**Inline labelling cell for retail colour boxes**

**Who and why**
- Small packing firms label lidded and flip-top boxes by hand. Labels sit crooked, and codes go out unread.
- They need an enclosed cell in their belt line that prints each label, sticks it on top and reads its code.

**Work**
- 500 boxes an hour.
- Boxes 120 to 250 mm long, 70 to 180 wide, 30 to 90 high, up to 1 kg.
- Labels 70 x 50 mm, along or across the box, within 1 mm of their place.
- Label rolls have a 76 mm core and are up to 240 mm across. They are changed away from the boxes.
- Whatever places the label is rated for 2 kg at its tool point, for later work with a gripper.

**Fit**
- Neighbouring belts are 300 mm wide, with their tops at 945 mm.
- At most 2.0 m along the line, 2.0 m deep with the keyboard in use, and 2.4 m high.
- At most 600 kg, and moved between lines without a forklift.
- Supply: 220 V single phase, 2.5 kW; air at 0.5 to 0.7 MPa.
- Dry contacts tell the line: ready, box available, fault, labels low.
- A 27 inch monitor (VESA 100, case 612 x 362 mm) and a keyboard at the front.

**Safety and abuse**
- Moving parts are out of reach while running. Opening a guard stops them.
- Someone may lean on the end of a belt with 700 N, anywhere across it.

**Making and cost**
- 60 cells a year.
- Factory cost at most €25,000, labour included.
- The maker is a sheet-metal and machine shop with a small assembly team. There is no money for press or moulding tools.

**Design reasoning**

**What 500 boxes an hour leaves**

Each box gets 7.2 s. The label must be printed, peeled, carried, pressed on and read, and the next box must arrive. Forces on the label are small, so time and position drive the design. The heavy load is a person: 700 N on a belt that stands outside the cabinet.

**Carrying the label**

A fixed applicator over the belt is simplest, but each change of box or label direction means resetting it by hand. A gantry can place anywhere, but it has to span 663 mm from label to box and needs rails above both. I choose a four-axis SCARA arm on a column between them. The box's middle lies 403 mm from its shoulder and the peeled label 359 mm. Links of 225 and 275 mm reach 500 mm.

One camera looks down at the box and another looks up at the label on the pad, so the arm can correct both errors. A label that can't be used goes to a scrap stand. A code reader checks the label on the box.

**Three belts and a stop between them**

One long belt would halt the whole queue at every label. Three belts with their own 40 W gearmotors let the station stop alone. The station has two 125 mm belts with a 50 mm gap, and a stop finger rises through it, 26 mm above the belts. That catches a 30 mm box.

A pusher squares the box against the rear guide. Both are short strokes that need no position control, so guided air cylinders do them for less than electric axes would cost. At 0.125 MPa the pusher's 16 mm bore gives 201 mm² x 0.125 = 25 N, which is gentle on card.

Five 1 kg boxes on a 600 mm belt drag with about 15 N at a friction of 0.3. That is 0.4 N m at the roller, against 3 N m from the drive.

The outer conveyors reach 298 and 288 mm past the cabinet. Steel outriggers, 6 mm thick, carry them over the base rail. If all 700 N lands on one 20 x 40 mm beam, 209 mm beyond its last screw, the moment is 146 N m. With a section modulus of about 3,200 mm³ the stress is 46 MPa, well under the 170 MPa that 6063-T6 bears before it yields.

**The arm's axes**

- **Shoulder and elbow:** each has a 200 W servo and a 50:1 strain wave reducer with its own crossed roller bearing, so the links need no other joint bearings. The motor gives 0.64 x 50 = 32 N m, or about 24 N m after losses. The hardest shoulder move is 55° in 0.5 s, or 15 rad/s². With the elbow bent and 2 kg on the tool, the estimated inertia is 1.1 kg m² (3.5 kg at 0.15 m, 7.5 kg at 0.28 m, 3.7 kg at 0.36 m). That needs about 17 N m, before the motor's own rotor is added. Both axes are vertical, so neither needs a brake.
- **Lift and roll:** one hollow ball screw spline does both. The 100 W lift servo drives its nut through 24:36 teeth and a 20 mm lead. 0.32 x 1.5 x 2π / 0.02 is 151 N, or about 120 N after losses. The quill, head and 2 kg weigh 36 N. This motor has a brake, since the quill would otherwise drop. The roll motor is the same, brake included: without it, 36 N on a 20 mm lead could turn the quill down through the held nut with 36 x 0.02 / 2π = 0.11 N m, and friction can't be counted on to stop that. The roll has 9.9:1 in two belt stages, which gives about 2.7 N m.

The pad travels down to 947 mm. The label waits at 970 mm and the lowest box top is at 975 mm, so one 200 mm stroke serves both. With the quill in its travelling position, the pad passes 102 mm over a 90 mm box.

Two springs press the label on. Each is 0.48 N/mm, and 13 mm of compression gives 12 N in all. Vacuum runs down the quill's 12 mm bore, so no hose winds round it.

**Printing and peeling in a drawer**

A full roll is 240 mm across. The label web runs at 970 mm, only 180 mm over the deck, so the rear of the cabinet has a lower bay and the roll hangs there. The whole feeder slides 250 mm to the rear, through the open rear doors, for a new roll.

The print line is two label pitches, 106 mm, before the peel edge. When one gap stops at the edge, another stops under the print head. A stepper turns a silicone capstan. The nip spring's 88 N acts at 35 mm and the roller sits at 55 mm, so the roller presses with 56 N.

The rewinder is belted 1:1 to the capstan. Its 50 mm drum is larger than the 40 mm capstan, so it always pulls, and its belt slips.

**Frame, deck and doors without tools**

A fully welded cabinet would be stiff, but conveyors and arm would have to go in through its doors. I split it. The base is mostly 40 x 40 x 3 tube and holds the controls. The hood is mostly 40 x 40 x 2 tube, open below the belt ports, so it lowers over finished conveyors.

Between them lies a 20 mm aluminium plate, milled and drilled in one piece, which places conveyors, cameras and arm from one datum. The arm's column stands between two support pads 430 mm apart, so the deck's give there is to be tested.

Skins and doors are 1.5 mm steel, laser cut or punched, then folded. Standard tooling makes all of them, which suits 60 a year. Windows are 5 mm polycarbonate. One front side leaf would swing about 810 mm into the aisle, so it is split into two that fold.

The three belt guards and two arm covers are printed in nylon. At 180 guards a year a mould would work against the cost limit. The arm's hollow base is sand cast in A356, because one pattern serves every cell; its sole, its crown and one edge are milled. Links are milled from 6061 plate, with bored seats for bearings and pilots.

Print module, servos, reducers, cylinders and all controls are bought.

**Leads, assembly and service**

Most leads that leave the base rise through five deck grommets; those of the tower light and the upper camera run up behind the cabinet and in through the roof. A sleeved harness arches from the arm's base to its elbow cover. The feeder's leads have slack for the drawer.

The base is welded first, then gets its feet, controls and lower doors. Decks, conveyors, feeder, arm and cameras follow in the open. The hood, its doors and the roof come last. The left skin unscrews to reach the arm controller. The lift and roll motors slide with their plates to tension the belts that they drive.

**Check against the brief**

- **Rate:** the planned moves add up to 5.9 s, or 610 an hour. That leaves 1.3 s for pictures and code reading. To be tested.
- **Box sizes:** covered by the settings, but low and narrow boxes are to be tested. The infeed and station guides open from 69 to 185 mm; the outfeed's close to 195 mm at the least. A 70 mm box rests on only 10 mm of each station belt.
- **Label direction:** to be tested for labels across boxes 70 to 80 mm wide. The pusher's face stands up to 1,002 mm and the box sensor on the rear guide up to 977 mm, both above the lowest box. A pad 80 mm long would strike them, so it is 66 mm both ways, which leaves (70 - 66) / 2 = 2 mm a side on the narrowest box. On boxes this narrow the controller also draws the pusher back 45 mm while the arm swings over, before the pad lands. The face then stands 35 + 45 = 80 mm from the box's middle, clear of the pad's air tube, which reaches 67 mm and would otherwise just touch it. A 70 mm label across a 70 mm box leaves no margin at any height: an error of 1 mm hangs that much over the edge, and the buyer has still to say whether that is allowed. Whether the box then stays put is to be tested, and on boxes of every size whether the label's ends, 2 mm past the pad, stick.
- **Placing within 1 mm, and code reading:** to be tested.
- **Roll size and change:** met; the reel's flanges are 260 mm and the drawer opens at the rear.
- **2 kg at the tool:** met for torque and lift. At full reach the inertia is about 2.0 kg m², so rated torque allows at most 12 rad/s², less the motor's own share. The controller holds such moves to 10 rad/s², which takes 2.0 x 10 = 20 N m and leaves 4 N m for the rotor. The shoulder bearing then carries a tilting moment of about 48 N m, to be checked against its rating.
- **Belt interface:** met, 945 mm high; the outer belts are 300 mm wide.
- **Size:** met before the guarding tunnels are added, at 1,736 mm along the line, 1,793 mm deep with the tray down and rear leads included, and 2,179 mm high.
- **Mass and moving:** estimated at 530 kg, to be weighed against the 600 kg with the tunnels on. Reckoned on three of the four casters, each takes 177 kg of its 250 kg rating. On an uneven floor two could carry 265 kg each, which is too much. The casters must be changed for ones rated at 300 kg or more, half of the 600 kg limit; until then the cell may be moved over even ground only.
- **Supply:** met. The branches add up to about 8.8 A, or 1.9 kW. The air unit covers 0.5 to 0.7 MPa.
- **Line signals:** to be tested. The relay board has four relays, one for each contact. No sensor watches the roll, so the PLC counts labels down from the number keyed in with each roll, to tell when they run low.
- **Monitor and keyboard:** met, with a 614 x 364 mm opening, VESA 100 holes and a folding tray.
- **Guarding:** missed at the conveyor openings. All eleven hood doors have coded switches, but each side has an open port of 535 x 330 mm. Before it runs, the cell must get a fixed tunnel over each outer belt, with opening and length worked out from ISO 13857, and screwed-on plates that shut the port beside and under the conveyor. If the tunnels outgrow the 2.0 m along the line, a muted light curtain must guard their mouths. An opened door has the arm braked at once, but the arm and belt drives lose their power only 0.5 s later. Whether all stands still before a hand gets there has to be worked out from ISO 13855; if it doesn't, the doors need guard locks.
- **Leaning on a belt:** the beam holds. The two M5 screws of the roller's end plate and the outrigger's foot, with all the load at one edge of the belt, are to be tested. Their strength must be worked out first: the nearer screw takes about 700 x 44 / 18 = 1,700 N, and the foot is tipped about its outer edge by 700 x 0.341 = 239 N m. If either falls short, it needs larger screws or a thicker foot.
- **Cost:** not costed; parts and labour have yet to be added up against the €25,000. Folded sheet, printed covers and air cylinders serve it. The arm is the largest risk, and a ready-made one should be priced beside it.
- **60 a year:** no piece needs a press or moulding tool.

I have yet to draw the guards at the conveyor openings, so the model that follows is still without them. I hold back its release until they are in.

design.py (build123d, millimetres) builds the pieces and their assembly, and ends with product, the parts list, where each made piece names the folder of its shop programs. Its other words: bodies: what moves as one, the first standing still; joins: how the copies of a body hold; joints: a tree, each at 0 in the pose drawn; stops: copies that meet at the end of a range; couples: gears, screws, belts and cables; springs: their two ends; cables: drawn only; order: each copy with the way it comes from, and how far; show: about six seconds of the product at work; yearly: how many are made in a year; spec: the ratings, loads, sizes and flows of such a product; drives: what moves each axis; tools: tool points with their payload. Part 1 of 6:

FILE: design.py
"""Inline colour box labelling cell: cabinet, three belts, a SCARA arm and a print-and-peel feeder."""

import functools
import math
from collections import defaultdict, namedtuple
from contextlib import contextmanager

from build123d import *


def polar(r, angle, about=(0, 0)):
    return (about[0] + r * math.cos(math.radians(angle)), about[1] + r * math.sin(math.radians(angle)))


# ---------------------------------------------------------------- sizes: cabinet
WIDTH, DEPTH, HEIGHT = 1150, 1600, 1860
HALF = WIDTH / 2
BASE_LOW, BASE_TOP, WAIST = 100, 800, 1130
TUBE, BASE_WALL, HOOD_WALL = 40, 3, 2  # walls
SKIN, PANEL_DEPTH, DOOR_DEPTH, GAP = 1.5, 20, 18, 3
INNER = HALF - TUBE
SILL, LINTEL = BASE_LOW + TUBE, BASE_TOP - TUBE
BAY_Y, BAY_TOP, MID_LEG = 1220, 535, 80
SIDE_SEAM, STILE_Y, COVER_Y = 595, 640, 150
FOOT_PLATE, FOOT_PLATE_T, FOOT_D = 160, 12, 110
CASTER_IN, CASTER_D, CASTER_HEIGHT, CASTER_PITCH, CASTER_TRAIL = 115, 66, 88, 56, 18
DECK_T, PAD_T, PLATE = 20, 10, 10
DECK_TOP = LINTEL + PAD_T + DECK_T
DECK_HALF, DECK_FRONT = INNER - 2, TUBE + 2
BEARER_YS, PAD_XS = (260, 735, 1100), (-420, -215, 215, 420)
SHELF_YS, BAY_RAIL_YS = (780, 1060), (BAY_Y - TUBE / 2, 1515)
GROMMETS = {"front": (-130, 120), "strip": (270, 120), "arm": (-280, 660), "valves": (400, 820), "feeder": (-150, 1170)}
HOOD_HALF = HALF - PANEL_DEPTH
HOOD_INNER = HOOD_HALF - TUBE
HOOD_TOP = HEIGHT - SKIN
HOOD_HEAD = HOOD_TOP - TUBE
REAR_POST, HOOD_FOOT = 60, 80
PORT = (115, 650)  # the conveyor's opening, along the side wall
STRIP_LEFT, STRIP_RIGHT = -280, 440
DESK_X = (STRIP_LEFT + STRIP_RIGHT) / 2
PIVOT, HINGE_LENGTH, HINGE_SCREW, HINGE_PITCH = 6, 50, 30, 30  # concealed hinges
INSET_JAMB, OVERLAY_JAMB = -PIVOT - GAP, PANEL_DEPTH + TUBE - PIVOT
DOOR_EARTH, STRAP_LOOP = (10, 50), 26  # a door's earth stud, from its hinge, and how far its strap stands off
SWITCH_TAIL, SWITCH_PAD, LOW_SWITCH_X, SILL_SCREW_XS = 7, (56, 38, 6), 125, (-450, -190, 190, 450)
SWITCH_FACE, TARGET_T = (-12, 12, -13, 0), 6  # where a door switch meets its target
DOOR_SWING, CORNER_SWING, FOLD_SWING = 110, 120, 170
FOLD_Y, MEET_Y, FOLD_HINGE_ZS, FOLD_AXIS = 420, 810, (1215, 1775), 5
PANE_T, TAPE_T, PANE_LAP, TAPE_SHOWS = 5, 1, 12, 8
RECESS_LAP, PANE_BACK, STUD_OFF, BEAD = 18, 0.7 * TAPE_T + PANE_T, 8, (12, 35, 800)  # the gasket is squeezed 30 %

# Panels and doors on their wall: from, to along the wall, then bottom and top.
Span = namedtuple("Span", "u0 u1 v0 v1")
BASE_DOOR_LEFT = Span(-INNER + GAP, -GAP / 2, SILL + GAP, LINTEL - GAP)
BASE_DOOR_RIGHT = Span(GAP / 2, INNER - GAP, SILL + GAP, LINTEL - GAP)
SERVICE_DOOR = Span(STILE_Y + GAP, BAY_Y - MID_LEG - GAP, SILL + GAP, SIDE_SEAM - GAP)
WELD_GAP = 1  # a skin lies in one corner of its opening
SWITCH_SKIN = Span(TUBE, STILE_Y, SILL, LINTEL - WELD_GAP)
SIDE_COVER = Span(COVER_Y + 1, BAY_Y - MID_LEG, SIDE_SEAM + 1, LINTEL - WELD_GAP)
LEFT_SKIN, LEFT_LAP, LEFT_PULLS = Span(TUBE + GAP, BAY_Y - MID_LEG - GAP, SILL + GAP, LINTEL - GAP), 33, ((300, 660), (880, 660))  # lifts off
BAY_SKIN = Span(BAY_Y, DEPTH - TUBE - WELD_GAP, SILL, BAY_TOP - TUBE - WELD_GAP)
REAR_SKIN = Span(-INNER, INNER - WELD_GAP, SILL, BAY_TOP - TUBE - WELD_GAP)
NICHE, NICHE_DEPTH, NICHE_GLANDS, AIR_UNIT_AT = Span(1240, 1540, 188, 472), 100, ((110, -60), (60, -60)), (1385, 385)
WINDOW_STRIP = Span(-HOOD_HALF, STRIP_LEFT, BASE_TOP, HEIGHT)
BUTTON_STRIP = Span(STRIP_RIGHT, HOOD_HALF, BASE_TOP, HEIGHT)
OPERATOR_DOOR = Span(STRIP_LEFT + GAP, STRIP_RIGHT - GAP, BASE_TOP + GAP, HEIGHT)
PORT_PILLAR = Span(0, PORT[0], BASE_TOP, WAIST - GAP)
PORT_PANEL = Span(PORT[1], BAY_Y, BASE_TOP, WAIST - GAP)
FIRST_LEAF = Span(0, FOLD_Y - GAP / 2, WAIST, HEIGHT)
SECOND_LEAF = Span(FOLD_Y + GAP / 2, MEET_Y - GAP / 2, WAIST, HEIGHT)
SIDE_DOOR = Span(MEET_Y + GAP / 2, BAY_Y, WAIST, HEIGHT)
TALL_DOOR = Span(BAY_Y + GAP, DEPTH, BAY_TOP + GAP, HEIGHT)
REAR_DOOR = Span(GAP / 2, HOOD_INNER - GAP, BAY_TOP + PLATE + GAP, HEIGHT)
SCREEN, SCREEN_DEPTH, SCREEN_NOTCH = Span(DESK_X - 307, DESK_X + 307, 1390, 1754), 50, (97, 29)
RECESS, RECESS_DEPTH, RECESS_LIP = Span(DESK_X - 247, DESK_X + 247, 1145, 1305), 68, 5
RECESS_GROMMET, MONITOR_GROMMET = (200, -30), (-120, -150)
TRAY_WIDTH, TRAY_REACH, TRAY_TAIL, TRAY_PIVOT = 486, 143, 10, (15, 13)  # pivot: behind the face, over the sill
TRAY_LIP, TRAY_CHEEK, TRAY_PULL, TRAY_PULL_IN = 10, 22, 42, 12

# Window openings: corners on their wall.
WINDOW_R = 22
PULL_Z, TALL_PULL_Z, PULL_IN, PULL_PITCH = 1497, 1203, 45, 100
FIRST_WINDOW = [(65, 1817), (65, 1285), (135, 1177), (372, 1177), (372, 1817)]
SECOND_WINDOW = [(468, 1817), (468, 1177), (763, 1177), (763, PULL_Z - 105), (725, PULL_Z - 75), (725, PULL_Z + 75),
                 (763, PULL_Z + 105), (763, 1715), (695, 1817)]
SIDE_WINDOW = [(857, 1817), (857, PULL_Z + 105), (895, PULL_Z + 75), (895, PULL_Z - 75), (857, PULL_Z - 105), (857, 1177),
               (1095, 1177), (1182, 1280), (1182, 1817)]
TALL_WINDOW = [(1268, 1817), (1268, TALL_PULL_Z + 105), (1306, TALL_PULL_Z + 75), (1306, TALL_PULL_Z - 75),
               (1268, TALL_PULL_Z - 105), (1268, 588), (1470, 588), (1562, 650), (1562, 1817)]
STRIP_WINDOW = [(-498, 1740), (-498, 852), (-385, 852), (-333, 922), (-333, 1740)]
FRONT_WINDOW = [(-200, 1091), (-200, 915), (-95, 853), (360, 853), (360, 1029), (245, 1091)]
RECESS_WINDOW = [(-150, 1288), (-150, 1162), (160, 1162), (160, 1288)]
REAR_WINDOW = [(100, 1604), (100, 804), (440, 804), (440, 1604)]
RECESS_SCREWS = [(RECESS_WINDOW[0][0] - RECESS_LAP / 2, z) for z in (1187, 1225, 1263)]

# Studs that hold each pane: its window, places along its top and bottom, and heights on its two sides
LEAF_STUDS = (1335, 1660)
PANE_STUDS = {"First": (FIRST_WINDOW, [230], LEAF_STUDS), "Second": (SECOND_WINDOW, [600], LEAF_STUDS), "Side": (SIDE_WINDOW, [1000], LEAF_STUDS),
              "Tall": (TALL_WINDOW, [1400], (828, 1078, 1328, 1578)), "Front": (FRONT_WINDOW, [-40, 200], [972]), "Rear": (REAR_WINDOW, [270], (924, 1204, 1484))}
TAPED_PANES = ("Strip", "Front")  # their gaskets stick on both faces

# Fittings, on their wall.
BASE_LATCH, DESK_LATCH, SERVICE_LATCH, LATCH_SPINDLE, LATCH_PITCH = (40, 443), (-235, 1290), (685, 450), 55, 142
LATCH_DEPTH = PANEL_DEPTH + TUBE + 1
BUTTON_X, STOP_Z, BUTTON_PITCH, BUTTON_HOLE = (STRIP_RIGHT + HOOD_HALF) / 2, 1736, 84.5, 22.3  # IEC 60947-5-1 mounting hole
ISOLATOR_AT, METER_AT, SIGNAL_AT, SIGNAL_PITCH = (82, 710), (85, 590), (165, 222), 42
ISOLATOR_CUT, METER_CUT, SIGNAL_CUT, LATCH_CUT, PULL_CUT = (50, 50), (44, 44), (204, 30), (30, 130), (26, 88)
LOUVRE, LOUVRE_PITCH, LOUVRE_COUNT, LOUVRE_Z = (90, 10, 5), 20, 11, 460
SKIN_LOUVRES, DOOR_LOUVRES = (232, 372), (825, 955)
FAN_DUCT, FAN_PITCH = Span(172, 432, 340, 580), 105
TOWER_AT, TOWER_D, TOWER_BASE, TOWER_TIER = (490, 90), 60, 113, 64
ROOF_GLANDS = ((480, 1450), (450, 1500))
REAR_GLANDS = ((-420, 430), (-380, 430), (-380, 220))
PANEL, PANEL_T = Span(-450, 450, SILL - 30, LINTEL - TUBE + 30), 2  # electrical panel
PANEL_EARTH, DECK_EARTH = (425, -90), (432, 140)
FRAME_EARTH, HOOD_EARTH = (INNER - 30, SHELF_YS[0], SILL), (STRIP_RIGHT + TUBE / 2, PANEL_DEPTH + TUBE, 900)
RAIL_VS, DUCT_VS, RAIL_LENGTH = (145, -45), (245, 50, -140), 800
RAIL_UNITS = {**{f"Branch breaker c{amps}": (18, 86, 76) for amps in (2, 6, 10)},
              "Breaker": (36, 86, 76), "Mains filter": (50, 96, 70), "Contactor": (45, 84, 92), "Power supply": (63, 124, 116),
              "Speed controller": (48, 100, 96), "Safety relay": (24, 100, 114), "Logic controller": (180, 92, 86),
              "Stepper driver": (34, 116, 80), "Network switch": (46, 110, 90), "Terminal block": (150, 64, 56)}  # width, height, depth
BOARD, BOARD_HOLES, BOARD_T, BOARD_TERMINALS, BOARD_AT = (110, 70), (100, 60), 1.6, 46, (330, -225)
TERMINAL_TOP = BOARD_T + 10

# ---------------------------------------------------------------- sizes: conveyors
BELT_Y, BELT_TOP, BELT_WIDTH, BELT_T, TWIN_GAP = 385, 945, 300, 2, 50
ROLLER_D, ROLLER_LENGTH = 50, 310
ROLLER_Z = BELT_TOP - BELT_T - ROLLER_D / 2
CROWN, LONG_RUN, SHORT_RUN, TAKE_UP = 0.3, 600, 364, 3  # crown and take-up
INFEED_X, STATION_X, OUTFEED_X = -246, -190, 836  # the driven rollers
BEAM_W, BEAM_H, BEAM_START = 20, 40, 12
BEAM_IN = ROLLER_LENGTH / 2 + 1
BEAM_OUT = BEAM_IN + BEAM_W
BED_T, BED_START = 2, 28
END_PLATE, END_SCREWS = 55, (26, 44)
DRIVE_CENTRES, DRIVE_SLANT, MOTOR_SCREWS = 130, 35, 70
MOTOR_X, MOTOR_DROP = DRIVE_CENTRES * math.cos(math.radians(DRIVE_SLANT)), DRIVE_CENTRES * math.sin(math.radians(DRIVE_SLANT))
GEARMOTOR, GEARMOTOR_PCD, SHAFT_OFFSET = 90, 104, 18  # 90 mm parallel shaft gearhead: its shaft lies above the middle of the flange
MOTOR_WELL, MOTOR_WELL_Y = (114, 220, 14), 91  # room in the deck under the two inner gearmotors
GUARD_R, GUARD_DEPTH, GUARD_BOSSES = 27, 28, (76, 100)
STUB_D, STUB_DEPTH = 16, 30
B6001, B608 = (12, 28, 8), (8, 22, 7)  # ISO 15 bore, outside, width
SEAT_6001, SEAT_608 = B6001[1] - 0.01, B608[1] - 0.01  # M7
SEAT_TIGHT = 0.01  # a shaft's interference in a bearing: m5
SPINDLE_D = B6001[0] - 0.03  # drums, collars and pulleys slide on
STAND_T, STAND_XS, STAND_FOOT, STAND_HALF = 4, (55, 245), 36, 74
JACK_V, SUPPORT_V = 14, 9.5  # over the beam's middle: the key reaches the jack screws above the supports
OUTRIGGER_FOOT, OUTRIGGER_HEAD, OUTRIGGER_T, OUTRIGGER_FLANGE = (446, 532), (564, 674), 6, 42
GUIDE_W, GUIDE_H, GUIDE_POST_H, GUIDE_PITCH, GUIDE_T = 15, 17, 27, 80, 3
GUIDE_NARROW, GUIDE_WIDE = 75, 135
GUIDE_RANGE, EXIT_RANGE = (42, 100), (105, 137)  # from the belt's middle, for boxes 70 to 180 wide
LONG_GUIDE, SHORT_GUIDE, GUIDE_HOLDERS, OUTFEED_GUIDE, SENSOR_AT, PUSHER_T = 560, 280, 340, 150, 70, 8
BOX, BOX_X = (200, 130, 60), 160
STOP_STROKE, PUSH_STROKE, PUSH_TO_BOX, FINGER = 30, 50, 45, (30, 20, 65)
PUSHER_NOSE = -BOX[1] / 2 - PUSH_TO_BOX - 25
PUSHER_SEAT = PUSHER_NOSE - 40
PUSHER_SINK = 4.4  # the cylinder's screws are sunk, so that its plate slides over the post
CYLINDER = (64, 33, 33)  # width, thickness, and length less the stroke
POST, READER_POST_AT, READER_POST = 60, (88, 120), 330
READER_AT, READER_LENS, READER_T = (110, 72), 26, 3  # from the post's top, toward the label and up
CAMERA_POST_AT, CAMERA_POST, UP_CAMERA_AT, SCRAP_AT = (360, 110), 990, (290, 735), (290, 900)
VALVES_AT, VALVE_XS, EJECTOR_AT = (412, 665), (-20, 20), (-330, 860)

# ---------------------------------------------------------------- sizes: arm
SHOULDER = (-40, BELT_Y + 350)
INNER_LINK, OUTER_LINK, STROKE, TOOL_LENGTH = 225, 275, 200, 100
J1_RANGE, J2_RANGE, J4_RANGE, J3_DRAWN = 130, 145, 360, 10
RISER, RISER_PLATE, RISER_TUBE, RISER_WALL, BASE_BOLTS, BASE_SHIFT = 250, 15, 120, 5, 150, -30
RISER_PIN_PITCH, BASE_PIN_PITCH, DOWEL_FIT, DOWEL_FLOAT, DOWEL_SLOT_DEPTH = 180, 160, 6.02, 4, 10
RISER_AT = (SHOULDER[0] + BASE_SHIFT, SHOULDER[1])
ARM_Z = DECK_TOP + RISER
ARM_BASE_H, ARM_FLANGE, ARM_WALL, ARM_CROWN, ARM_BORE, CAST_DRAFT = 150, (214, 184, 14), 9, 18, 84, 1.5
ARM_BODY, ARM_ROUND, CONDUIT_X, PLUG_Z = (-125, 65, 130), (20, 44), -92, 78
HATCH, HATCH_PLATE, HATCH_T, HATCH_SCREWS = (64, 84), (88, 108), 3, (76, 80)
POWER_AT, ENCODER_AT, UNION_AT, ARM_EARTH = (0, 20), (-11, -22), (20, -22), (-64, -80)
DATUM_EDGE = BASE_SHIFT + ARM_FLANGE[0] / 2 - 2
FLANGE_D, FLANGE_T, FLANGE_PCD, MOTOR_WALL = 118, 14, 104, 16
REDUCER_D, REDUCER_FLANGE, REDUCER_BODY, REDUCER_LENGTH, REDUCER_PCD = 93, 16, 72, 38, 82  # size 20 strain wave unit
OUTPUT_D, OUTPUT_PCD, REDUCER_PILOT, REDUCER_RATIO = 56, 36, 60, 50
Servo = namedtuple("Servo", "side length pilot pcd shaft shaft_length flange")
SERVO_200, SERVO_100 = Servo(60, 95, 50, 70, 14, 30, 7), Servo(40, 118, 30, 46, 8, 25, 5)
STEPPER = Servo(57, 76, 38.1, 47.14 * math.sqrt(2), 8, 21, 5)  # NEMA 23
STEPPER_FLAT, SHAFT_END = 0.5, SERVO_200.shaft_length - MOTOR_WALL
INNER_T, INNER_R, WELL_DEPTH, CAP_D = 45, (52, 48), 13, 76
LINK_ROUND, CAP_WELL, CAP_DEPTH = 6, 52, 25
INNER_Z = ARM_BASE_H + FLANGE_T + REDUCER_LENGTH - 2
ELBOW_REDUCER_Z = INNER_Z + INNER_T - WELL_DEPTH + REDUCER_LENGTH
OUTER_T, OUTER_R = 30, 54
OUTER_TOP = ELBOW_REDUCER_Z + MOTOR_WALL
OVERRUN = 2  # degrees or mm from the end of a range to its buffer
J1_STOP_R, J1_BUFFER, J1_STRIKER, J1_BLOCK_T, J1_BLOCK_SCREW = 85, (40, 25), (38, 28, 44), 46, (-103, 39)
J1_BLOCK_SINK = 10  # the inner link passes over the screws' heads
J2_STOP_R, J2_BUFFER, J2_STRIKER, J2_BLOCK_SCREW, STRIKER_PITCH = 77, (50, 20, 9), (54, 16), (-98, 14), 18
J2_SCREW_R = 66  # the striker's screws lie between the reducer and the outer link's pocket
SEAL_RING, QUILL_RING = (66, 1.5), (13, 2)  # O-rings: bore, cord
BELT_PITCH, FINE_PITCH, PULLEY_W, TIMING_W = 5, 3, 14, 10
HTD = {5: (1.14, 1.6, 2.2, 0.5), 3: (0.76, 0.95, 1.3, 0.3)}  # 5M and 3M: pitch less tip diameter, groove radius, depth, tip radius
ROLL_TEETH, SPLINE_TEETH, LIFT_TEETH = (20, 72), (16, 44), (24, 36)  # the roll's two stages give 9.9:1
MOTOR_HUB, KEY_LENGTH = (18, 12), 28
KEYS = {8: (3, 1.2), 14: (5, 2)}  # DIN 6885 by shaft: width, height over the shaft
BELT_IDLER_AT, BELT_IDLER_D, POCKET_FLOOR = (168, 18.3), 30, 6
LOW_BELT, HIGH_BELT, BRIDGE_Z, BRIDGE_T = 4, 22, 40, 8  # over the outer link
ROLL_MOTOR_X, COUNTER_X, LIFT_MOTOR_X = 68, 129, 190.5
SERVO_PLATE, SERVO_PLATE_T, SERVO_SCREWS = (44, 58), 6, (28, 48)
BRIDGE_POSTS = [(x, side * y) for x, y in ((62, 35), (190, 38), (309, 29)) for side in (-1, 1)]
SPIGOT_D, SPIGOT_LENGTH = 8, 3
QUILL_D, QUILL_BORE, QUILL_LENGTH, QUILL_LEAD, QUILL_OUT = 20, 12, 400, 20, 79
QUILL_SEAT, QUILL_FLAT, QUILL_THREAD, STROKE_BUFFER = 12, 1, 14, 4
NUT_D, NUT_PCD, SPLINE_RING, SCREW_RING, RING_FLANGE = 40, 32, 56, 48, 6
NUT_LENGTH, NUT_PILOT, COLLAR_T = OUTER_T + RING_FLANGE, 23, 12
COVER_WALL, COVER_SKIRT, COVER_SPLIT, COVER_SCREWS = 2.5, 14, 150, (10, 125, 175, 265)
COVER_SHOULDER, COVER_NOSE, COVER_TOP, COVER_GLANDS = 48, 74, 182, (25, 125)
SWIVEL_LOOP = 50  # the vacuum tube's rise over the swivel: it passes under the upper camera
CLAMP_T, HEAD_T, PIN_X, PIN_D, BUSH_D, PAD_TRAVEL = 14, 30, 26, 8, 12, 8
HEAD_BACK, HEAD_FRONT, HEAD_PORT = 26, 20, 8
PAD, PAD_BODY_T, PAD_PLATE_T, FOAM_T = (66, 66), 14, 4, 2  # lands between guide and pusher on a 70 mm box
PAD_TOP = -TOOL_LENGTH + FOAM_T + PAD_PLATE_T + PAD_BODY_T
PAD_SCREWS, SUCTION_D, SUCTION_PITCH = (54, 54), 1, 9
SPRING_WIRE, SPRING_D, SPRING_COILS, SPRING_FREE, SPRING_FITTED = 1, 13, 12, 58, -HEAD_T - PAD_TOP

# ---------------------------------------------------------------- sizes: feeder
# In the feeder's plane the origin is the peel edge; u runs to the rear and v up.
PICK = (SHOULDER[0] + 175, SHOULDER[1] + 313, 970)
WEB_WIDTH, WEB_T, WEB_MIDDLE, LANDING, NOSE_WIDTH = 80, 0.2, 60, 68, 115
WEB_START, LABEL_LENGTH, LABEL_PITCH = WEB_MIDDLE - WEB_WIDTH / 2, 50, 53
PEEL_Y = PICK[1] + LABEL_LENGTH / 2  # a peeled label stops with its tail at the edge
RUBBER_D, IDLER_D, IDLER_LENGTH, CORE_D, ROLL_D, REEL_D, REWIND_D = 40, 30, 110, 76, 240, 260, 50
REWIND_FLANGE, CLASP_D, CLASP_R, COIL_D = 160, 4, 10, 62  # a whole roll's liner winds up to 152
PLATEN = (2 * LABEL_PITCH, -RUBBER_D / 2)  # with one gap on the peel edge, another stops under the print line
CAPSTAN, REWINDER, UNWINDER = (50, -108), (170, -108), (340, -240)
RUBBER_CORE, WEB_COLLAR = 30, (46, 8)
NIP_SQUEEZE = 0.3  # what the spring's 56 N press into the capstan's silicone
NIP_SLANT, NIP_LEVER, NIP_ARM_R, NIP_ARM_Z, NIP_OPEN, NIP_HANDLE = -60, 55, 13, 6, 8, (-15, -80)
NIP = polar((RUBBER_D + IDLER_D) / 2 + WEB_T - NIP_SQUEEZE, NIP_SLANT - 90, CAPSTAN)
NIP_PIVOT = polar(-NIP_LEVER, NIP_SLANT, NIP)
NIP_SPRING_X, NIP_WIRE, NIP_COILS, NIP_FREE, NIP_FITTED = 35, 1.8, 12, 52, 38  # 6.3 N/mm, 88 N
IDLERS = ((455, -IDLER_D / 2), (325, -IDLER_D / 2))
DANCER_PIVOT, DANCER_LENGTH, DANCER_T, DANCER_STOP, DANCER_SWING = (285, -75), 105, 12, 35, 15
HUB_D, HUB_LENGTH, HUB_PCD, DRUM_START, DRUM_LENGTH, STEPPER_STANDOFF = 56, 30, 47, 18, 84, 80
HUB_PILOT, SLIP_D, DANCER_BUSH, GAP_SENSOR_U = 34, 30, 14, 290
SLIDE, SLIDE_XS, DRAWER_TRAVEL = (43, 310, 22), (-20, 200), 250
DRAWER = Span(-60, 280, BAY_Y + 8, 1555)
DRAWER_Z = BAY_TOP + PLATE + SLIDE[2]
PLUNGER_AT, PLUNGER_LIFT = (255, 1515), 10
FEED_LEAD_X = GROMMETS["feeder"][0] + 28  # the feed motor's lead travels between the motor and the leads that rise from the deck

# ---------------------------------------------------------------- materials and finishes
DC01, S235, C45, STAINLESS = "steel DC01", "mild steel S235", "steel C45", "stainless steel 304"
ALU, PROFILE, ACETAL = "aluminium 6061-T6", "aluminium 6063-T6", "acetal (POM)"
GREY, DARK, WHITE = "#cfd3d1 paint", "#858688 paint", "#eeeeea paint"
BLACK, SILVER, RUBBER = "#1c1c1e plastic", "aluminium", "black rubber"

# ---------------------------------------------------------------- features
CUT, ADD = Mode.SUBTRACT, Mode.ADD
UP, DOWN, EAST, WEST, NORTH, SOUTH = (0, 0, 1), (0, 0, -1), (1, 0, 0), (-1, 0, 0), (0, 1, 0), (0, -1, 0)
SIDES = (-1, 1)
PITCH = {3: 0.5, 4: 0.7, 5: 0.8, 6: 1, 8: 1.25, 10: 1.5, 12: 1.75, 16: 2, 20: 1.5, 25: 1.5}  # ISO 261; M20 and M25 are gland threads
CLEARANCE = {3: 3.4, 4: 4.5, 5: 5.5, 6: 6.6, 8: 9, 10: 11}  # ISO 273
CAP_HEAD = {3: (5.5, 2.5), 4: (7, 3), 5: (8.5, 4), 6: (10, 5), 8: (13, 6), 10: (16, 8)}  # ISO 4762 head, key
WASHER, SMALL_WASHER, WIDE_WASHER = (12, 6.4, 1.6), (9, 4.3, 0.8), (15, 5.3, 2)  # ISO 7089 M6 and M4, DIN 7349 M5
RIVET_NUT = {3: (5, 7), 4: (6, 8), 5: (7, 10), 6: (9, 12)}  # hole, length as set
BUTTON_HEAD = {3: (5.7, 2), 4: (7.6, 2.5), 5: (9.5, 3), 6: (10.5, 4)}  # ISO 7380 head, key


def circle_of(pcd, count, start=0, about=(0, 0)):
    return [polar(pcd / 2, start + 360 * k / count, about) for k in range(count)]


def corners_of(w, h, about=(0, 0)):
    return [(about[0] + a * w / 2, about[1] + b * h / 2) for a in SIDES for b in SIDES]


def row_of(count, pitch, about=0):
    return [about + (k - (count - 1) / 2) * pitch for k in range(count)]


def middle(span):
    return ((span.u0 + span.u1) / 2, (span.v0 + span.v1) / 2)


def size(span, more=0):
    return (span.u1 - span.u0 + more, span.v1 - span.v0 + more)


def within(span, point, hand=1):
    """A point of the wall, measured from the middle of a panel."""
    return (hand * (point[0] - middle(span)[0]), point[1] - middle(span)[1])


def outline(points, r=0):
    """A polygon with its corners rounded by r, or by a corner's own third number."""
    turning = sum(a[0] * b[1] - b[0] * a[1] for a, b in zip(points, [*points[1:], points[0]]))
    with BuildSketch() as sketch:
        Polygon(*[p[:2] for p in (points if turning > 0 else points[::-1])], align=None)
        for p in points:
            if radius := p[2] if len(p) > 2 else r:
                fillet(sketch.vertices().sort_by_distance((*p[:2], 0))[0], radius)
    return sketch.sketch


def rect(w, h, r=0, at=(0, 0)):
    with BuildSketch() as sketch:
        with Locations(at):
            RectangleRounded(w, h, r) if r else Rectangle(w, h)
    return sketch.sketch


def discs(d, points=((0, 0),)):
    with BuildSketch() as sketch:
        with Locations(*points):
            Circle(d / 2)
    return sketch.sketch


def lobe(r0, r1, length, at=(0, 0), angle=0):
    """Two circles, a length apart, and their tangents."""
    lean = math.degrees(math.acos((r0 - r1) / length))
    far = polar(length, angle, at)
    with BuildSketch() as sketch:
        with BuildLine():
            near_end = ThreePointArc(*[polar(r0, angle + a, at) for a in (lean, 180, -lean)])
            far_end = ThreePointArc(*[polar(r1, angle + a, far) for a in (-lean, 0, lean)])
            Line(near_end @ 1, far_end @ 0)
            Line(far_end @ 1, near_end @ 0)
        make_face()
    return sketch.sketch


def screw_slot(d, start, length, angle=0):
    return lobe(CLEARANCE[d] / 2, CLEARANCE[d] / 2, length, start, angle)


def pad(sketches, start, end, mode=ADD, on=Plane.XY):
    """Extrudes a sketch, or a list of them, between two heights over a plane."""
    faces = [face for s in (sketches if isinstance(sketches, list) else [sketches]) for face in s.faces()]
    extrude([on.offset(start).location * face for face in faces], amount=end - start, dir=on.z_dir, mode=mode)


def block(x0, x1, y0, y1, z0, z1, mode=ADD, r=0):
    pad(rect(abs(x1 - x0), abs(y1 - y0), r, ((x0 + x1) / 2, (y0 + y1) / 2)), z0, z1, mode)


def spin(points, mode=ADD):
    """Revolves a profile of (radius, z) about z."""
    revolve(Plane.XZ.location * outline(points).face(), Axis.Z, mode=mode)


def steps(start, *lands, lead=0.5, mode=ADD):
    """A stepped round from z = start, each land (diameter, up to z); its two ends have a lead-in."""
    points, z = [], start
    for d, end in lands:
        rise = d / 2 - points[-1][0] if points else 0
        if 0 < rise < 0.03:  # a bearing seat is run up to, and off, on a 1 mm taper
            points[-1] = (points[-1][0], z - 1)
        points += [(d / 2, z + 1 if -0.03 < rise < 0 else z), (d / 2, end)]
        z = end
    if lead:
        flare = lead if mode == CUT else -lead
        (r0, z0), (r1, z1) = points[0], points[-1]
        points = [(r0 + flare, z0), (r0, z0 + lead), *points[1:-1], (r1, z1 - lead), (r1 + flare, z1)]
    spin([(0, start), *points, (0, z)], mode)


def flange(a, b, depth, t=SKIN, up=False):
    """Bends a flange off the edge a to b of a sheet that lies under z = 0, left of that edge; inside radius t."""
    a, b = Vector(*a), Vector(*b)
    along = (b - a).normalized()
    with BuildSketch() as section:
        with Locations((0, -2 * t)):
            Circle(2 * t)
            Circle(t, mode=CUT)
            Rectangle(2 * t, 2 * t, align=Align.MIN, mode=Mode.INTERSECT)
        with Locations((t, -depth)):
            Rectangle(t, depth - 2 * t, align=Align.MIN)
    out = along.cross(Vector(UP))
    plane = Plane(a - Vector(0, 0, t), out, along) if up else Plane(b, out, -along)
    pad(section.sketch, 0, (b - a).length, on=plane)


def pan(w, h, depth, t=SKIN, sides="BRTL"):
    """A sheet with its face on z = 0 and flanges bent back at bottom, right, top and left."""
    x0, x1 = -w / 2 + 2 * t * ("L" in sides), w / 2 - 2 * t * ("R" in sides)
    y0, y1 = -h / 2 + 2 * t * ("B" in sides), h / 2 - 2 * t * ("T" in sides)
    block(x0, x1, y0, y1, -t, 0)
    edges = {"B": ((x0, y0), (x1, y0)), "R": ((x1, y0), (x1, y1)), "T": ((x1, y1), (x0, y1)), "L": ((x0, y1), (x0, y0))}
    for side in sides:
        flange(*edges[side], depth, t)


def plate(shape, t, *openings):
    with BuildPart() as piece:
        pad(shape, 0, t)
        if openings:
            pad(list(openings), 0, t, CUT)
    return piece.part


def bush(d, bore, length, lead=0):
    with BuildPart() as piece:
        steps(0, (d, length), lead=lead)
        if bore:
            steps(0, (bore, length), lead=lead, mode=CUT)
    return piece.part


def mirrored(part):
    with BuildPart() as piece:
        add(part)
        mirror(about=Plane.YZ, mode=Mode.REPLACE)
    return piece.part


# ---------------------------------------------------------------- parts list and hole series
# Each screw and dowel is placed once, in the layout, and puts its holes into all the pieces that it passes.
Bore = namedtuple("Bore", "kind at along d depth")  # kind: clear, sink, tap or ream
PIECES, PLACES, HOLES = {}, defaultdict(list), defaultdict(list)


def hole_tools(blank, hole):
    """A tapped hole runs through where no floor would be left, and has a deeper core hole where it is blind."""
    plane, depth = Plane(hole.at, z_dir=hole.along), hole.depth
    if hole.kind != "tap":
        return [Solid.make_cylinder(hole.d / 2, depth, plane)]
    pitch = PITCH[hole.d]
    floor = depth + 2 * pitch + 0.3 * hole.d + 1
    if not blank.is_inside(plane.origin + plane.z_dir * floor):
        return [Solid.make_cylinder(hole.d / 2, floor, plane)]
    return [Solid.make_cylinder(hole.d / 2, depth, plane), Solid.make_cylinder((hole.d - pitch) / 2, 2 * pitch, plane.offset(depth))]


def listed(entry):
    """Enters a piece in the parts list, and gives it the holes of its fasteners as its last feature."""
    def enter(shape):
        folder = shape.__name__.removeprefix("make_")
        name = folder.replace("_", " ").capitalize()
        PIECES[name] = dict(entry) if "bought" in entry else {"folder": folder, **entry}

        @functools.cache
        def drilled():
            blank = shape()
            with BuildPart() as piece:
                add(blank)
                if HOLES[name]:
                    add([tool for hole in HOLES[name] for tool in hole_tools(blank.solid(), hole)], mode=CUT)
            return piece.part
        drilled.piece = name
        return drilled
    return enter


def made(material, finish, **more):
    return listed({"material": material, "finish": finish, **more})


def bought(title, finish, grams=None, **more):
    return listed({"bought": title, "finish": finish, **({"grams": grams} if grams else {}), **more})


def thread(male, d, pitch, z0, z1):
    return [{"male": male, "d": d, "pitch": pitch, "from": [0, 0, z0], "to": [0, 0, z1]}]


# ---------------------------------------------------------------- standard parts
def hexagon(flats):
    return outline(circle_of(flats / math.cos(math.radians(30)), 6))


def make_cap_screw(d, length):
    head, key = CAP_HEAD[d]
    with BuildPart() as piece:
        steps(-length, (d, 0), (head, d), lead=0.1 * d)
        pad(hexagon(key), 0.45 * d, d, CUT)
    return piece.part


def make_button_screw(d, length):
    head, key = BUTTON_HEAD[d]
    with BuildPart() as piece:
        spin([(0, -length), (0.4 * d, -length), (d / 2, 0.1 * d - length), (d / 2, 0), (head / 2, 0), (head / 2, 0.15 * d),
              (0.42 * d, 0.55 * d), (0, 0.55 * d)])
        pad(hexagon(key), 0.2 * d, d, CUT)
    return piece.part


def make_set_screw(d, length):
    with BuildPart() as piece:
        steps(-length, (d, 0), lead=0.1 * d)
        pad(hexagon(d / 2), -d / 2, 0, CUT)
    return piece.part


@bought("ISO4032 M4", "zinc steel")
def make_nut_m4():
    return plate(hexagon(7), 3.2, discs(4))


@bought("ISO4032 M16", "zinc steel")
def make_lock_nut():
    return plate(hexagon(24), 14.8, discs(16))


@bought("ISO7089 M6", "zinc steel")
def make_washer_m6():
    return bush(*WASHER)


@bought("ISO7089 M4", "zinc steel")
def make_washer_m4():
    return bush(*SMALL_WASHER)


@bought("heavy washer M5, DIN 7349", "zinc steel", 2.4)
def make_wide_washer_m5():
    return bush(*WIDE_WASHER)


def rivet_nut(d):
    return bush(RIVET_NUT[d][0], d, RIVET_NUT[d][1])


@bought("knurled flush rivet nut M3", "zinc steel", threads=thread(False, 3, PITCH[3], 0, RIVET_NUT[3][1]), material=S235)
def make_rivet_nut_m3():
    return rivet_nut(3)


@bought("knurled flush rivet nut M4", "zinc steel", threads=thread(False, 4, PITCH[4], 0, RIVET_NUT[4][1]), material=S235)
def make_rivet_nut_m4():
    return rivet_nut(4)


@bought("knurled flush rivet nut M5", "zinc steel", threads=thread(False, 5, PITCH[5], 0, RIVET_NUT[5][1]), material=S235)
def make_rivet_nut_m5():
    return rivet_nut(5)


@bought("knurled flush rivet nut M6", "zinc steel", threads=thread(False, 6, PITCH[6], 0, RIVET_NUT[6][1]), material=S235)
def make_rivet_nut_m6():
    return rivet_nut(6)


def bearing_ring(bearing, outer):
    bore, outside, width = bearing
    race = bore + 0.32 * (outside - bore)
    return bush(outside, race + 0.6, width) if outer else bush(race, bore, width)


@bought("BEARING 6001", "steel")
def make_bearing_6001_inner():
    return bearing_ring(B6001, False)


@bought("BEARING 6001", "steel")
def make_bearing_6001_outer():
    return bearing_ring(B6001, True)


@bought("BEARING 608", "steel")
def make_bearing_608_inner():
    return bearing_ring(B608, False)


@bought("BEARING 608", "steel")
def make_bearing_608_outer():
    return bearing_ring(B608, True)


# ---------------------------------------------------------------- pieces: frames
def tube(length, wall=BASE_WALL, deep=TUBE, wide=TUBE):
    return plate(rect(wide, deep, wall + 1), length, rect(wide - 2 * wall, deep - 2 * wall, 1))


@made(S235, GREY)
def make_front_leg():
    return tube(BASE_TOP - BASE_LOW)


@made(S235, GREY)
def make_rear_leg():
    return tube(BAY_TOP - BASE_LOW)


@made(S235, GREY)
def make_middle_leg():
    return tube(LINTEL - SILL, deep=MID_LEG)


@made(S235, GREY)
def make_long_rail():
    return tube(DEPTH - 2 * TUBE)


@made(S235, GREY)
def make_cross_rail():
    return tube(2 * INNER)


@made(S235, GREY)
def make_front_rail():
    return tube(2 * INNER)


@made(S235, GREY)
def make_bay_cross_rail():
    return tube(2 * INNER)


@made(S235, GREY)
def make_top_rail():
    return tube(BAY_Y - TUBE)


@made(S235, GREY)
def make_bay_rail():
    return tube(DEPTH - TUBE - BAY_Y)


@made(S235, GREY)
def make_deck_bearer():
    return tube(WIDTH - 10)


@made(S235, GREY)
def make_mullion():
    return tube(LINTEL - SILL)


@made(S235, GREY)
def make_hood_corner_post():
    return tube(HOOD_HEAD - BASE_TOP, HOOD_WALL)


@made(S235, GREY)
def make_hood_rear_post():
    return tube(HOOD_TOP - BAY_TOP - PLATE, HOOD_WALL, REAR_POST)


@made(S235, GREY)
def make_hood_left_rear_post():
    return tube(HOOD_TOP - BAY_TOP - PLATE, HOOD_WALL, REAR_POST)


@made(S235, GREY)
def make_hood_side_rail():
    return tube(DEPTH - REAR_POST - PANEL_DEPTH, HOOD_WALL)


@made(S235, GREY)
def make_hood_cross_rail():
    return tube(2 * HOOD_INNER, HOOD_WALL)


@made(S235, GREY)
def make_hood_sill():
    return tube(2 * HOOD_INNER, HOOD_WALL)


@made(S235, GREY)
def make_hood_jamb():
    return tube(HOOD_HEAD - BASE_TOP - TUBE, HOOD_WALL)


@made(S235, GREY)
def make_waist_rail():
    return tube(BAY_Y - 2 * (PANEL_DEPTH + TUBE), HOOD_WALL)


@made(S235, GREY)
def make_port_stile():
    return tube(WAIST - BASE_TOP, HOOD_WALL)


@made(S235, GREY)
def make_foot_plate():
    return plate(rect(FOOT_PLATE, FOOT_PLATE, 4, (FOOT_PLATE / 2, FOOT_PLATE / 2)), FOOT_PLATE_T)


@made(S235, GREY)
def make_deck_pad():
    return plate(rect(50, 30, 3), PAD_T)


@made(S235, GREY)
def make_hood_foot():
    return plate(rect(HOOD_FOOT, HOOD_FOOT, 4), BASE_TOP - DECK_TOP)


@made(S235, GREY)
def make_rear_sill():
    return plate(rect(2 * HOOD_HALF, TUBE, 2), PLATE)


def dowel_slot(pin, z=0):
    """Of two dowels, one locates in a reamed hole; the other only clocks, in this slot along their line."""
    pad(lobe(DOWEL_FIT / 2, DOWEL_FIT / 2, DOWEL_FLOAT, polar(DOWEL_FLOAT / 2, -90, pin), 90), z, z + DOWEL_SLOT_DEPTH, CUT)


@made(ALU, SILVER)
def make_deck():
    with BuildPart() as piece:
        pad(rect(2 * DECK_HALF, BAY_Y - DECK_FRONT, 6, (0, (BAY_Y + DECK_FRONT) / 2)), 0, DECK_T)
        pad(discs(50, GROMMETS.values()), 0, DECK_T, CUT)
        pad(rect(130, 40, 8, (PICK[0], BAY_Y)), 0, DECK_T, CUT)  # room for the rewinder
        wells = [(INFEED_X - MOTOR_X, BELT_Y + MOTOR_WELL_Y), (STATION_X + MOTOR_X, BELT_Y - MOTOR_WELL_Y)]
        pad([rect(*MOTOR_WELL[:2], 8, at) for at in wells], DECK_T - MOTOR_WELL[2], DECK_T, CUT)
        dowel_slot(polar(RISER_PIN_PITCH / 2, 90, RISER_AT), DECK_T - DOWEL_SLOT_DEPTH)
    return piece.part


@made(ALU, SILVER)
def make_bay_deck():
    length = DEPTH - REAR_POST - 2 - (BAY_Y - TUBE)
    half = [(DECK_HALF, 0), (DECK_HALF, TUBE + 2), (HOOD_HALF - 1, TUBE + 2), (HOOD_HALF - 1, length)]
    return plate(outline([*half, *[(-x, y) for x, y in half[::-1]]], 5), PLATE)


@bought("rubber grommet 50, bore 42", RUBBER, 18, material="rubber")
def make_grommet():
    with BuildPart() as piece:
        steps(-DECK_T - 2, (52, -DECK_T), (50, 0), (58, 2), lead=0.8)
        pad(discs(42), -DECK_T - 2, 2, CUT)
    return piece.part


def sheet_grommet(d):
    with BuildPart() as piece:
        steps(-SKIN - 2, (d + 2, -SKIN), (d, 0), (d + 5, 2), lead=0.8)
        pad(discs(d - 5), -SKIN - 2, 2, CUT)
    return piece.part


@bought("rubber grommet 20, bore 15", "#c4c8c6 plastic", 2, material="rubber")
def make_small_grommet():
    return sheet_grommet(20)


@bought("rubber grommet 40, bore 35", RUBBER, 4, material="rubber")
def make_monitor_grommet():
    return sheet_grommet(40)


FOOT = "levelling foot M16 x 100, 110 base with rubber pad"


@bought(FOOT, "chrome", 900, threads=thread(True, 16, 2, 64, 160))
def make_levelling_foot():
    with BuildPart() as piece:
        spin([(0, 12), (FOOT_D / 2, 12), (FOOT_D / 2, 24, 4), (34, 44, 20), (16, 52), (8, 52), (8, 159), (7, 160), (0, 160)])
        pad(hexagon(24), 52, 64)
    return piece.part


@bought(FOOT, "#f0642d plastic", 160, material="rubber")
def make_foot_pad():
    return bush(FOOT_D - 2, 0, 12, 2)


CASTER = "swivel caster 66, 250 kg"


@bought(CASTER, "blackened steel", 620)
def make_caster_fork():
    axle = (CASTER_TRAIL, CASTER_D / 2 - CASTER_HEIGHT)
    with BuildPart() as piece:
        pad(rect(74, 74, 8), -4, 0)
        pad(discs(58), -18, -4)
        for side in SIDES:
            pad(outline([(-20, -15), (axle[0] - 14, axle[1] - 12, 8), (axle[0] + 12, axle[1] - 12, 8), (20, -15)]), side * 17, side * 20, on=Plane.XZ)
        pad(discs(12, [axle]), -21, 21, on=Plane.XZ)
    return piece.part


@bought(CASTER, BLACK, 180)
def make_caster_wheel():
    with BuildPart() as piece:
        spin([(6.1, -16), (CASTER_D / 2, -16, 6), (CASTER_D / 2, 16, 6), (6.1, 16)])
    return piece.part


# ---------------------------------------------------------------- pieces: skins
def louvre_places(span, columns, hand=1):
    return [within(span, (u, v), hand) for u in columns for v in row_of(LOUVRE_COUNT, LOUVRE_PITCH, LOUVRE_Z)]


def louvres(places):
    """Hoods that open downward."""
    length, width, high = LOUVRE
    with BuildPart() as hood:
        pad(outline([(-width / 2, -SKIN), (width / 2, -SKIN), (width / 2, 0), (-width / 2, high)]), -length / 2, length / 2, on=Plane.YZ)
        ends = [(length / 2, -SKIN), (length / 2, 0), (length / 2 - high - 1, high + 1)]
        pad(outline([*ends, *[(-x, z) for x, z in ends[::-1]]]), -width, width, Mode.INTERSECT, Plane.XZ)
    add([Pos(u, v) * hood.part for u, v in places])
    add([Pos(u, v, -SKIN) * hood.part for u, v in places], mode=CUT)


def pierce(*shapes):
    pad(list(shapes), -SKIN, 0, CUT)


@made(DC01, GREY)
def make_floor_sheet():
    return plate(rect(WIDTH - TUBE, DEPTH - TUBE), SKIN, *[rect(2 * FOOT_PLATE + 8, 2 * FOOT_PLATE + 8, 6, p) for p in corners_of(WIDTH, DEPTH)])


@made(DC01, GREY)
def make_shelf():
    return plate(rect(900, SHELF_YS[1] - SHELF_YS[0] + 10, 5), 3)


@made(DC01, GREY)
def make_switch_skin():
    u0, u1, v0, v1 = SWITCH_SKIN
    bend = 2 * SKIN
    edge = [within(SWITCH_SKIN, p) for p in ((u0 + bend, v1), (u0 + bend, v0 + bend), (u1 - bend, v0 + bend), (u1 - bend, SIDE_SEAM),
                                            (COVER_Y, SIDE_SEAM), (COVER_Y, v1))]
    with BuildPart() as piece:
        pad(outline(edge), -SKIN, 0)
        for a, b in zip(edge[:3], edge[1:]):
            flange(a, b, PANEL_DEPTH)
        for cut, at in ((ISOLATOR_CUT, ISOLATOR_AT), (METER_CUT, METER_AT), (SIGNAL_CUT, SIGNAL_AT)):
            pierce(rect(*cut, at=within(SWITCH_SKIN, at)))
        louvres(louvre_places(SWITCH_SKIN, SKIN_LOUVRES))
    return piece.part


@made(DC01, GREY)
def make_left_skin():
    """Screwed to the rails; it comes off with its fan, and opens the way to the arm controller."""
    w, h = size(LEFT_SKIN)
    with BuildPart() as piece:
        pan(w, h, DOOR_DEPTH, sides="RL")
        pad(rect(w - 30, h + 2 * LEFT_LAP), -SKIN, 0)
        pierce(*[rect(*PULL_CUT[::-1], at=within(LEFT_SKIN, p, -1)) for p in LEFT_PULLS])
        louvres(louvre_places(LEFT_SKIN, SKIN_LOUVRES, -1))
    return piece.part


def panel(span, *openings, depth=PANEL_DEPTH, sides="BRTL", more=0):
    with BuildPart() as piece:
        pan(*size(span, more), depth, sides=sides)
        if openings:
            pierce(*openings)
    return piece.part


@made(DC01, GREY)
def make_side_cover():
    return panel(SIDE_COVER, sides="BR")


@made(DC01, GREY)
def make_bay_skin():
    return panel(BAY_SKIN)


@made(DC01, GREY)
def make_niche_skin():
    return panel(BAY_SKIN, rect(*size(NICHE), 3, within(BAY_SKIN, middle(NICHE))))


@made(DC01, GREY)
def make_niche_box():
    return panel(NICHE, discs(20.4, [(-u, v) for u, v in NICHE_GLANDS]), depth=NICHE_DEPTH, more=2 * SKIN)


@made(DC01, GREY)
def make_rear_skin():
    return panel(REAR_SKIN, discs(20.4, [within(REAR_SKIN, p) for p in REAR_GLANDS]))


@made(DC01, GREY)
def make_fan_duct():
    return panel(FAN_DUCT, discs(114))


@made(DC01, GREY)
def make_bay_wall():
    return panel(Span(-DECK_HALF, DECK_HALF, BAY_TOP + PLATE, LINTEL + PAD_T - 1), depth=24, sides="BT")


@made(DC01, DARK)
def make_window_strip():
    return panel(WINDOW_STRIP, window(WINDOW_STRIP, STRIP_WINDOW))


BUTTON_ZS = [STOP_Z - k * BUTTON_PITCH for k in range(7)]


@made(DC01, DARK)
def make_button_strip():
    return panel(BUTTON_STRIP, discs(BUTTON_HOLE, [within(BUTTON_STRIP, (BUTTON_X, z)) for z in BUTTON_ZS]))


@made(DC01, GREY)
def make_port_pillar():
    return panel(PORT_PILLAR)


@made(DC01, GREY)
def make_port_panel():
    return panel(PORT_PANEL)


@made(DC01, GREY)
def make_roof():
    return plate(rect(2 * HOOD_HALF, DEPTH - 2 * PANEL_DEPTH, 2, (0, DEPTH / 2)), SKIN, discs(20.4, [TOWER_AT, *ROOF_GLANDS]))


# ---------------------------------------------------------------- pieces: doors
def hinge_heights(span):
    reach = size(span)[1] / 2 - (115 if size(span)[1] < 1000 else 200)
    return (-reach, reach)


def pull_place(span, free_side, z):
    return (free_side * (size(span)[0] / 2 - PULL_IN), z - middle(span)[1])


def door(span, hinge_side, *openings, vents=()):
    """A folded leaf; its flange is notched through the bend where the concealed hinges pass."""
    w, h = size(span)
    with BuildPart() as piece:
        pan(w, h, DOOR_DEPTH)
        if hinge_side:
            pad([rect(7, HINGE_LENGTH + 6, at=(hinge_side * w / 2, v)) for v in hinge_heights(span)], -DOOR_DEPTH, 0, CUT)
        if openings:
            pierce(*openings)
        if vents:
            louvres(louvre_places(span, vents))
    return piece.part


@made(DC01, GREY)
def make_left_base_door():
    return door(BASE_DOOR_LEFT, -1)


@made(DC01, GREY)
def make_door_tongue():  # reaches behind the right door, whose lock then keeps both shut
    return plate(rect(20, 160, 3), SKIN)


@made(DC01, GREY)
def make_right_base_door():
    return door(BASE_DOOR_RIGHT, 1, rect(*LATCH_CUT, at=within(BASE_DOOR_RIGHT, BASE_LATCH)))


@made(DC01, GREY)
def make_service_door():
    return door(SERVICE_DOOR, 1, rect(*LATCH_CUT, at=within(SERVICE_DOOR, SERVICE_LATCH)), vents=DOOR_LOUVRES)

@made(DC01, GREY)
def make_operator_door():
    u0, u1, v0, v1 = SCREEN
    wide, low = SCREEN_NOTCH  # reaches the monitor's keys
    screen = [(u0, v0), (u1 - wide, v0), (u1 - wide, v0 - low), (u1, v0 - low), (u1, v1), (u0, v1)]
    return door(OPERATOR_DOOR, 1, outline([within(OPERATOR_DOOR, p) for p in screen], 1), window(OPERATOR_DOOR, FRONT_WINDOW),
                rect(*size(RECESS), 1, within(OPERATOR_DOOR, middle(RECESS))), rect(*LATCH_CUT, at=within(OPERATOR_DOOR, DESK_LATCH)))


def first_leaf():
    return door(FIRST_LEAF, -1, window(FIRST_LEAF, FIRST_WINDOW))


def second_leaf():
    return door(SECOND_LEAF, 0, window(SECOND_LEAF, SECOND_WINDOW), rect(*PULL_CUT, 3, pull_place(SECOND_LEAF, 1, PULL_Z)))


def side_door():
    return door(SIDE_DOOR, 1, window(SIDE_DOOR, SIDE_WINDOW), rect(*PULL_CUT, 3, pull_place(SIDE_DOOR, -1, PULL_Z)))


def tall_door():
    return door(TALL_DOOR, 1, window(TALL_DOOR, TALL_WINDOW), rect(*PULL_CUT, 3, pull_place(TALL_DOOR, -1, TALL_PULL_Z)))


@made(DC01, GREY)
def make_right_first_leaf():
    return first_leaf()


@made(DC01, GREY)
def make_left_first_leaf():
    return mirrored(first_leaf())


@made(DC01, GREY)
def make_right_second_leaf():
    return second_leaf()


@made(DC01, GREY)
def make_left_second_leaf():
    return mirrored(second_leaf())


@made(DC01, GREY)
def make_right_side_door():
    return side_door()


@made(DC01, GREY)
def make_left_side_door():
    return mirrored(side_door())


@made(DC01, GREY)
def make_right_tall_door():
    return tall_door()


@made(DC01, GREY)
def make_left_tall_door():
    return mirrored(tall_door())


@made(DC01, GREY)
def make_rear_door():
    return door(REAR_DOOR, 1, window(REAR_DOOR, REAR_WINDOW), rect(*PULL_CUT, 3, pull_place(REAR_DOOR, -1, middle(REAR_DOOR)[1])))


@made(DC01, GREY)
def make_monitor_box():
    w, h = size(SCREEN)
    return panel(Span(0, w + 6, 0, h + 2 * SCREEN_NOTCH[1] + 6), discs(40, [MONITOR_GROMMET]), depth=SCREEN_DEPTH)


@made(DC01, GREY)
def make_recess_box():
    w, h = size(RECESS)[0] + 2 * SKIN, size(RECESS)[1] + 2 * (SKIN + RECESS_LIP)
    with BuildPart() as piece:
        edge = [(-w / 2 + 2 * SKIN, -h / 2 + 2 * SKIN), (w / 2 - 2 * SKIN, -h / 2 + 2 * SKIN)]
        edge += [(-x, -y) for x, y in edge]
        pad(outline(edge), -SKIN, 0)
        for a, b in zip(edge, [*edge[1:], edge[0]]):
            flange(a, b, RECESS_DEPTH, up=True)
        pierce(window(RECESS, RECESS_WINDOW), discs(20, [RECESS_GROMMET]))
    return piece.part


@made(DC01, "#e2e4df paint")
def make_keyboard_tray():
    """Its origin lies under the pivot line, in the face that carries the keyboard."""
    x, front = TRAY_WIDTH / 2 - 2 * SKIN, 2 * SKIN - TRAY_REACH
    with BuildPart() as piece:
        block(-x, x, front, TRAY_TAIL, -SKIN, 0)
        flange((-x, front), (x, front), TRAY_LIP, up=True)
        flange((x, front), (x, TRAY_TAIL), TRAY_CHEEK, up=True)
        flange((-x, TRAY_TAIL), (-x, front), TRAY_CHEEK, up=True)
        taper = outline([(front, TRAY_LIP - SKIN), (-TRAY_PIVOT[0], TRAY_CHEEK - SKIN), (front, TRAY_CHEEK - SKIN)])
        pad([taper, discs(8.2, [(0, TRAY_PIVOT[1] - SKIN)])], -TRAY_WIDTH, TRAY_WIDTH, CUT, Plane.YZ)
    return piece.part


@bought("bow pull, 42 centres, M3", "chrome", 16)
def make_tray_pull():
    with BuildPart() as piece:
        revolve(discs(7, [(TRAY_PULL / 2, 0)]).face(), Axis.Y, 180)
    return piece.part


@made("stainless steel 303", "stainless steel")
def make_tray_pivot():
    neck = (size(RECESS)[0] - TRAY_WIDTH) / 2 + SKIN + 0.3
    with BuildPart() as piece:
        steps(0, (8, neck), (13, neck + 3), lead=0.3)
    return piece.part


# ---------------------------------------------------------------- pieces: door hardware
INSET_HINGE, OVERLAY_HINGE = "concealed hinge 50 for inset doors", "concealed hinge 50 for overlay doors"


def hinge_bracket(jamb):
    """The frame's half; the pin lies along y, the door along x, and z points outward."""
    half = HINGE_LENGTH / 2
    with BuildPart() as piece:
        block(jamb, jamb + 3, -half, half, PIVOT - HINGE_SCREW - 7, -7)
        block(min(jamb, -2), max(jamb, 2), -half, half, -10, -7)
        for side in SIDES:
            pad([discs(8), rect(4, 8, at=(0, -4))], side * 12.1, side * half, on=Plane.XZ)
        pad(discs(4), -half, half, on=Plane.XZ)
    return piece.part


def hinge_leaf():
    with BuildPart() as piece:
        pad(discs(8), -12, 12, on=Plane.XZ)
        block(0, 7, -12, 12, 2.5, PIVOT - SKIN)
        block(6, 18, -HINGE_LENGTH / 2, HINGE_LENGTH / 2, 2.5, PIVOT - SKIN)
        pad(discs(4.1), -12, 12, CUT, Plane.XZ)
    return piece.part


@bought(INSET_HINGE, "zinc steel", 55, material=S235)
def make_inset_hinge_bracket():
    return hinge_bracket(INSET_JAMB)


@bought(INSET_HINGE, "steel", 18, material=S235)
def make_inset_hinge_leaf():
    return hinge_leaf()


@bought(OVERLAY_HINGE, "zinc steel", 110, material=S235)
def make_overlay_hinge_bracket():
    return hinge_bracket(OVERLAY_JAMB)


@bought(OVERLAY_HINGE, "steel", 18, material=S235)
def make_overlay_hinge_leaf():
    return hinge_leaf()


@bought("butt hinge 56 x 42", "#77797d paint", 35)
def make_butt_hinge_pin_leaf():
    with BuildPart() as piece:
        block(-21, -5.5, -28, 28, -FOLD_AXIS, 2.5 - FOLD_AXIS)
        for side in SIDES:
            pad([discs(9), rect(6, 2.5, at=(-3, 1.25 - FOLD_AXIS))], side * 14.1, side * 28, on=Plane.XZ)
        pad(discs(4), -28, 28, on=Plane.XZ)
    return piece.part


@bought("butt hinge 56 x 42", "#77797d paint", 30)
def make_butt_hinge_eye_leaf():
    with BuildPart() as piece:
        block(5.5, 21, -28, 28, -FOLD_AXIS, 2.5 - FOLD_AXIS)
        pad([discs(9), rect(6, 2.5, at=(3, 1.25 - FOLD_AXIS))], -14, 14, on=Plane.XZ)
        pad(discs(4.1), -14, 14, CUT, Plane.XZ)
    return piece.part


LATCH = "swing handle cam latch 155 x 40"


@bought(LATCH, BLACK, 170)
def make_latch_housing():
    with BuildPart() as piece:
        pad(rect(40, 155, 5), 0, 6)
        chamfer(piece.edges().group_by(Axis.Z)[-1], 1.5)
        pad(rect(LATCH_CUT[0] - 0.6, LATCH_CUT[1] - 0.6, 2), -17, 0)
        pad(discs(10.1, [(0, LATCH_SPINDLE)]), -17, 6, CUT)
    return piece.part


@bought(LATCH, "chrome", 20)
def make_latch_lock():
    with BuildPart() as piece:
        pad(rect(22, 32, 6, (0, -50)), 6, 9)
        pad(discs(16, [(0, -52)]), 9, 11)
        pad(rect(2, 9, at=(0, -52)), 8, 11, CUT)
    return piece.part


def latch_handle(raised):
    with BuildPart() as piece:
        steps(-LATCH_DEPTH, (14, -17.1), (10, 6.1), (20, 14), lead=0)
        pad(rect(8, 8), -LATCH_DEPTH - 3, -LATCH_DEPTH)
        pad(lobe(3.5, 3.5, 80 + raised / 3, (0, 10.5), 180 - raised), -11, 11, on=Plane.YZ)
    return piece.part


@bought(LATCH, BLACK, 110)
def make_latch_handle():
    return latch_handle(0)


@bought(LATCH, BLACK, 110)
def make_raised_latch_handle():
    return latch_handle(42)


@bought("latch cam 46, square 8", "zinc steel", 28)
def make_latch_cam():
    with BuildPart() as piece:
        pad(lobe(9, 9, 46, angle=180), 0, 3)
        pad(discs(18), -1.5, 0)
        pad(rect(8.05, 8.05), 0, 3, CUT)
    return piece.part
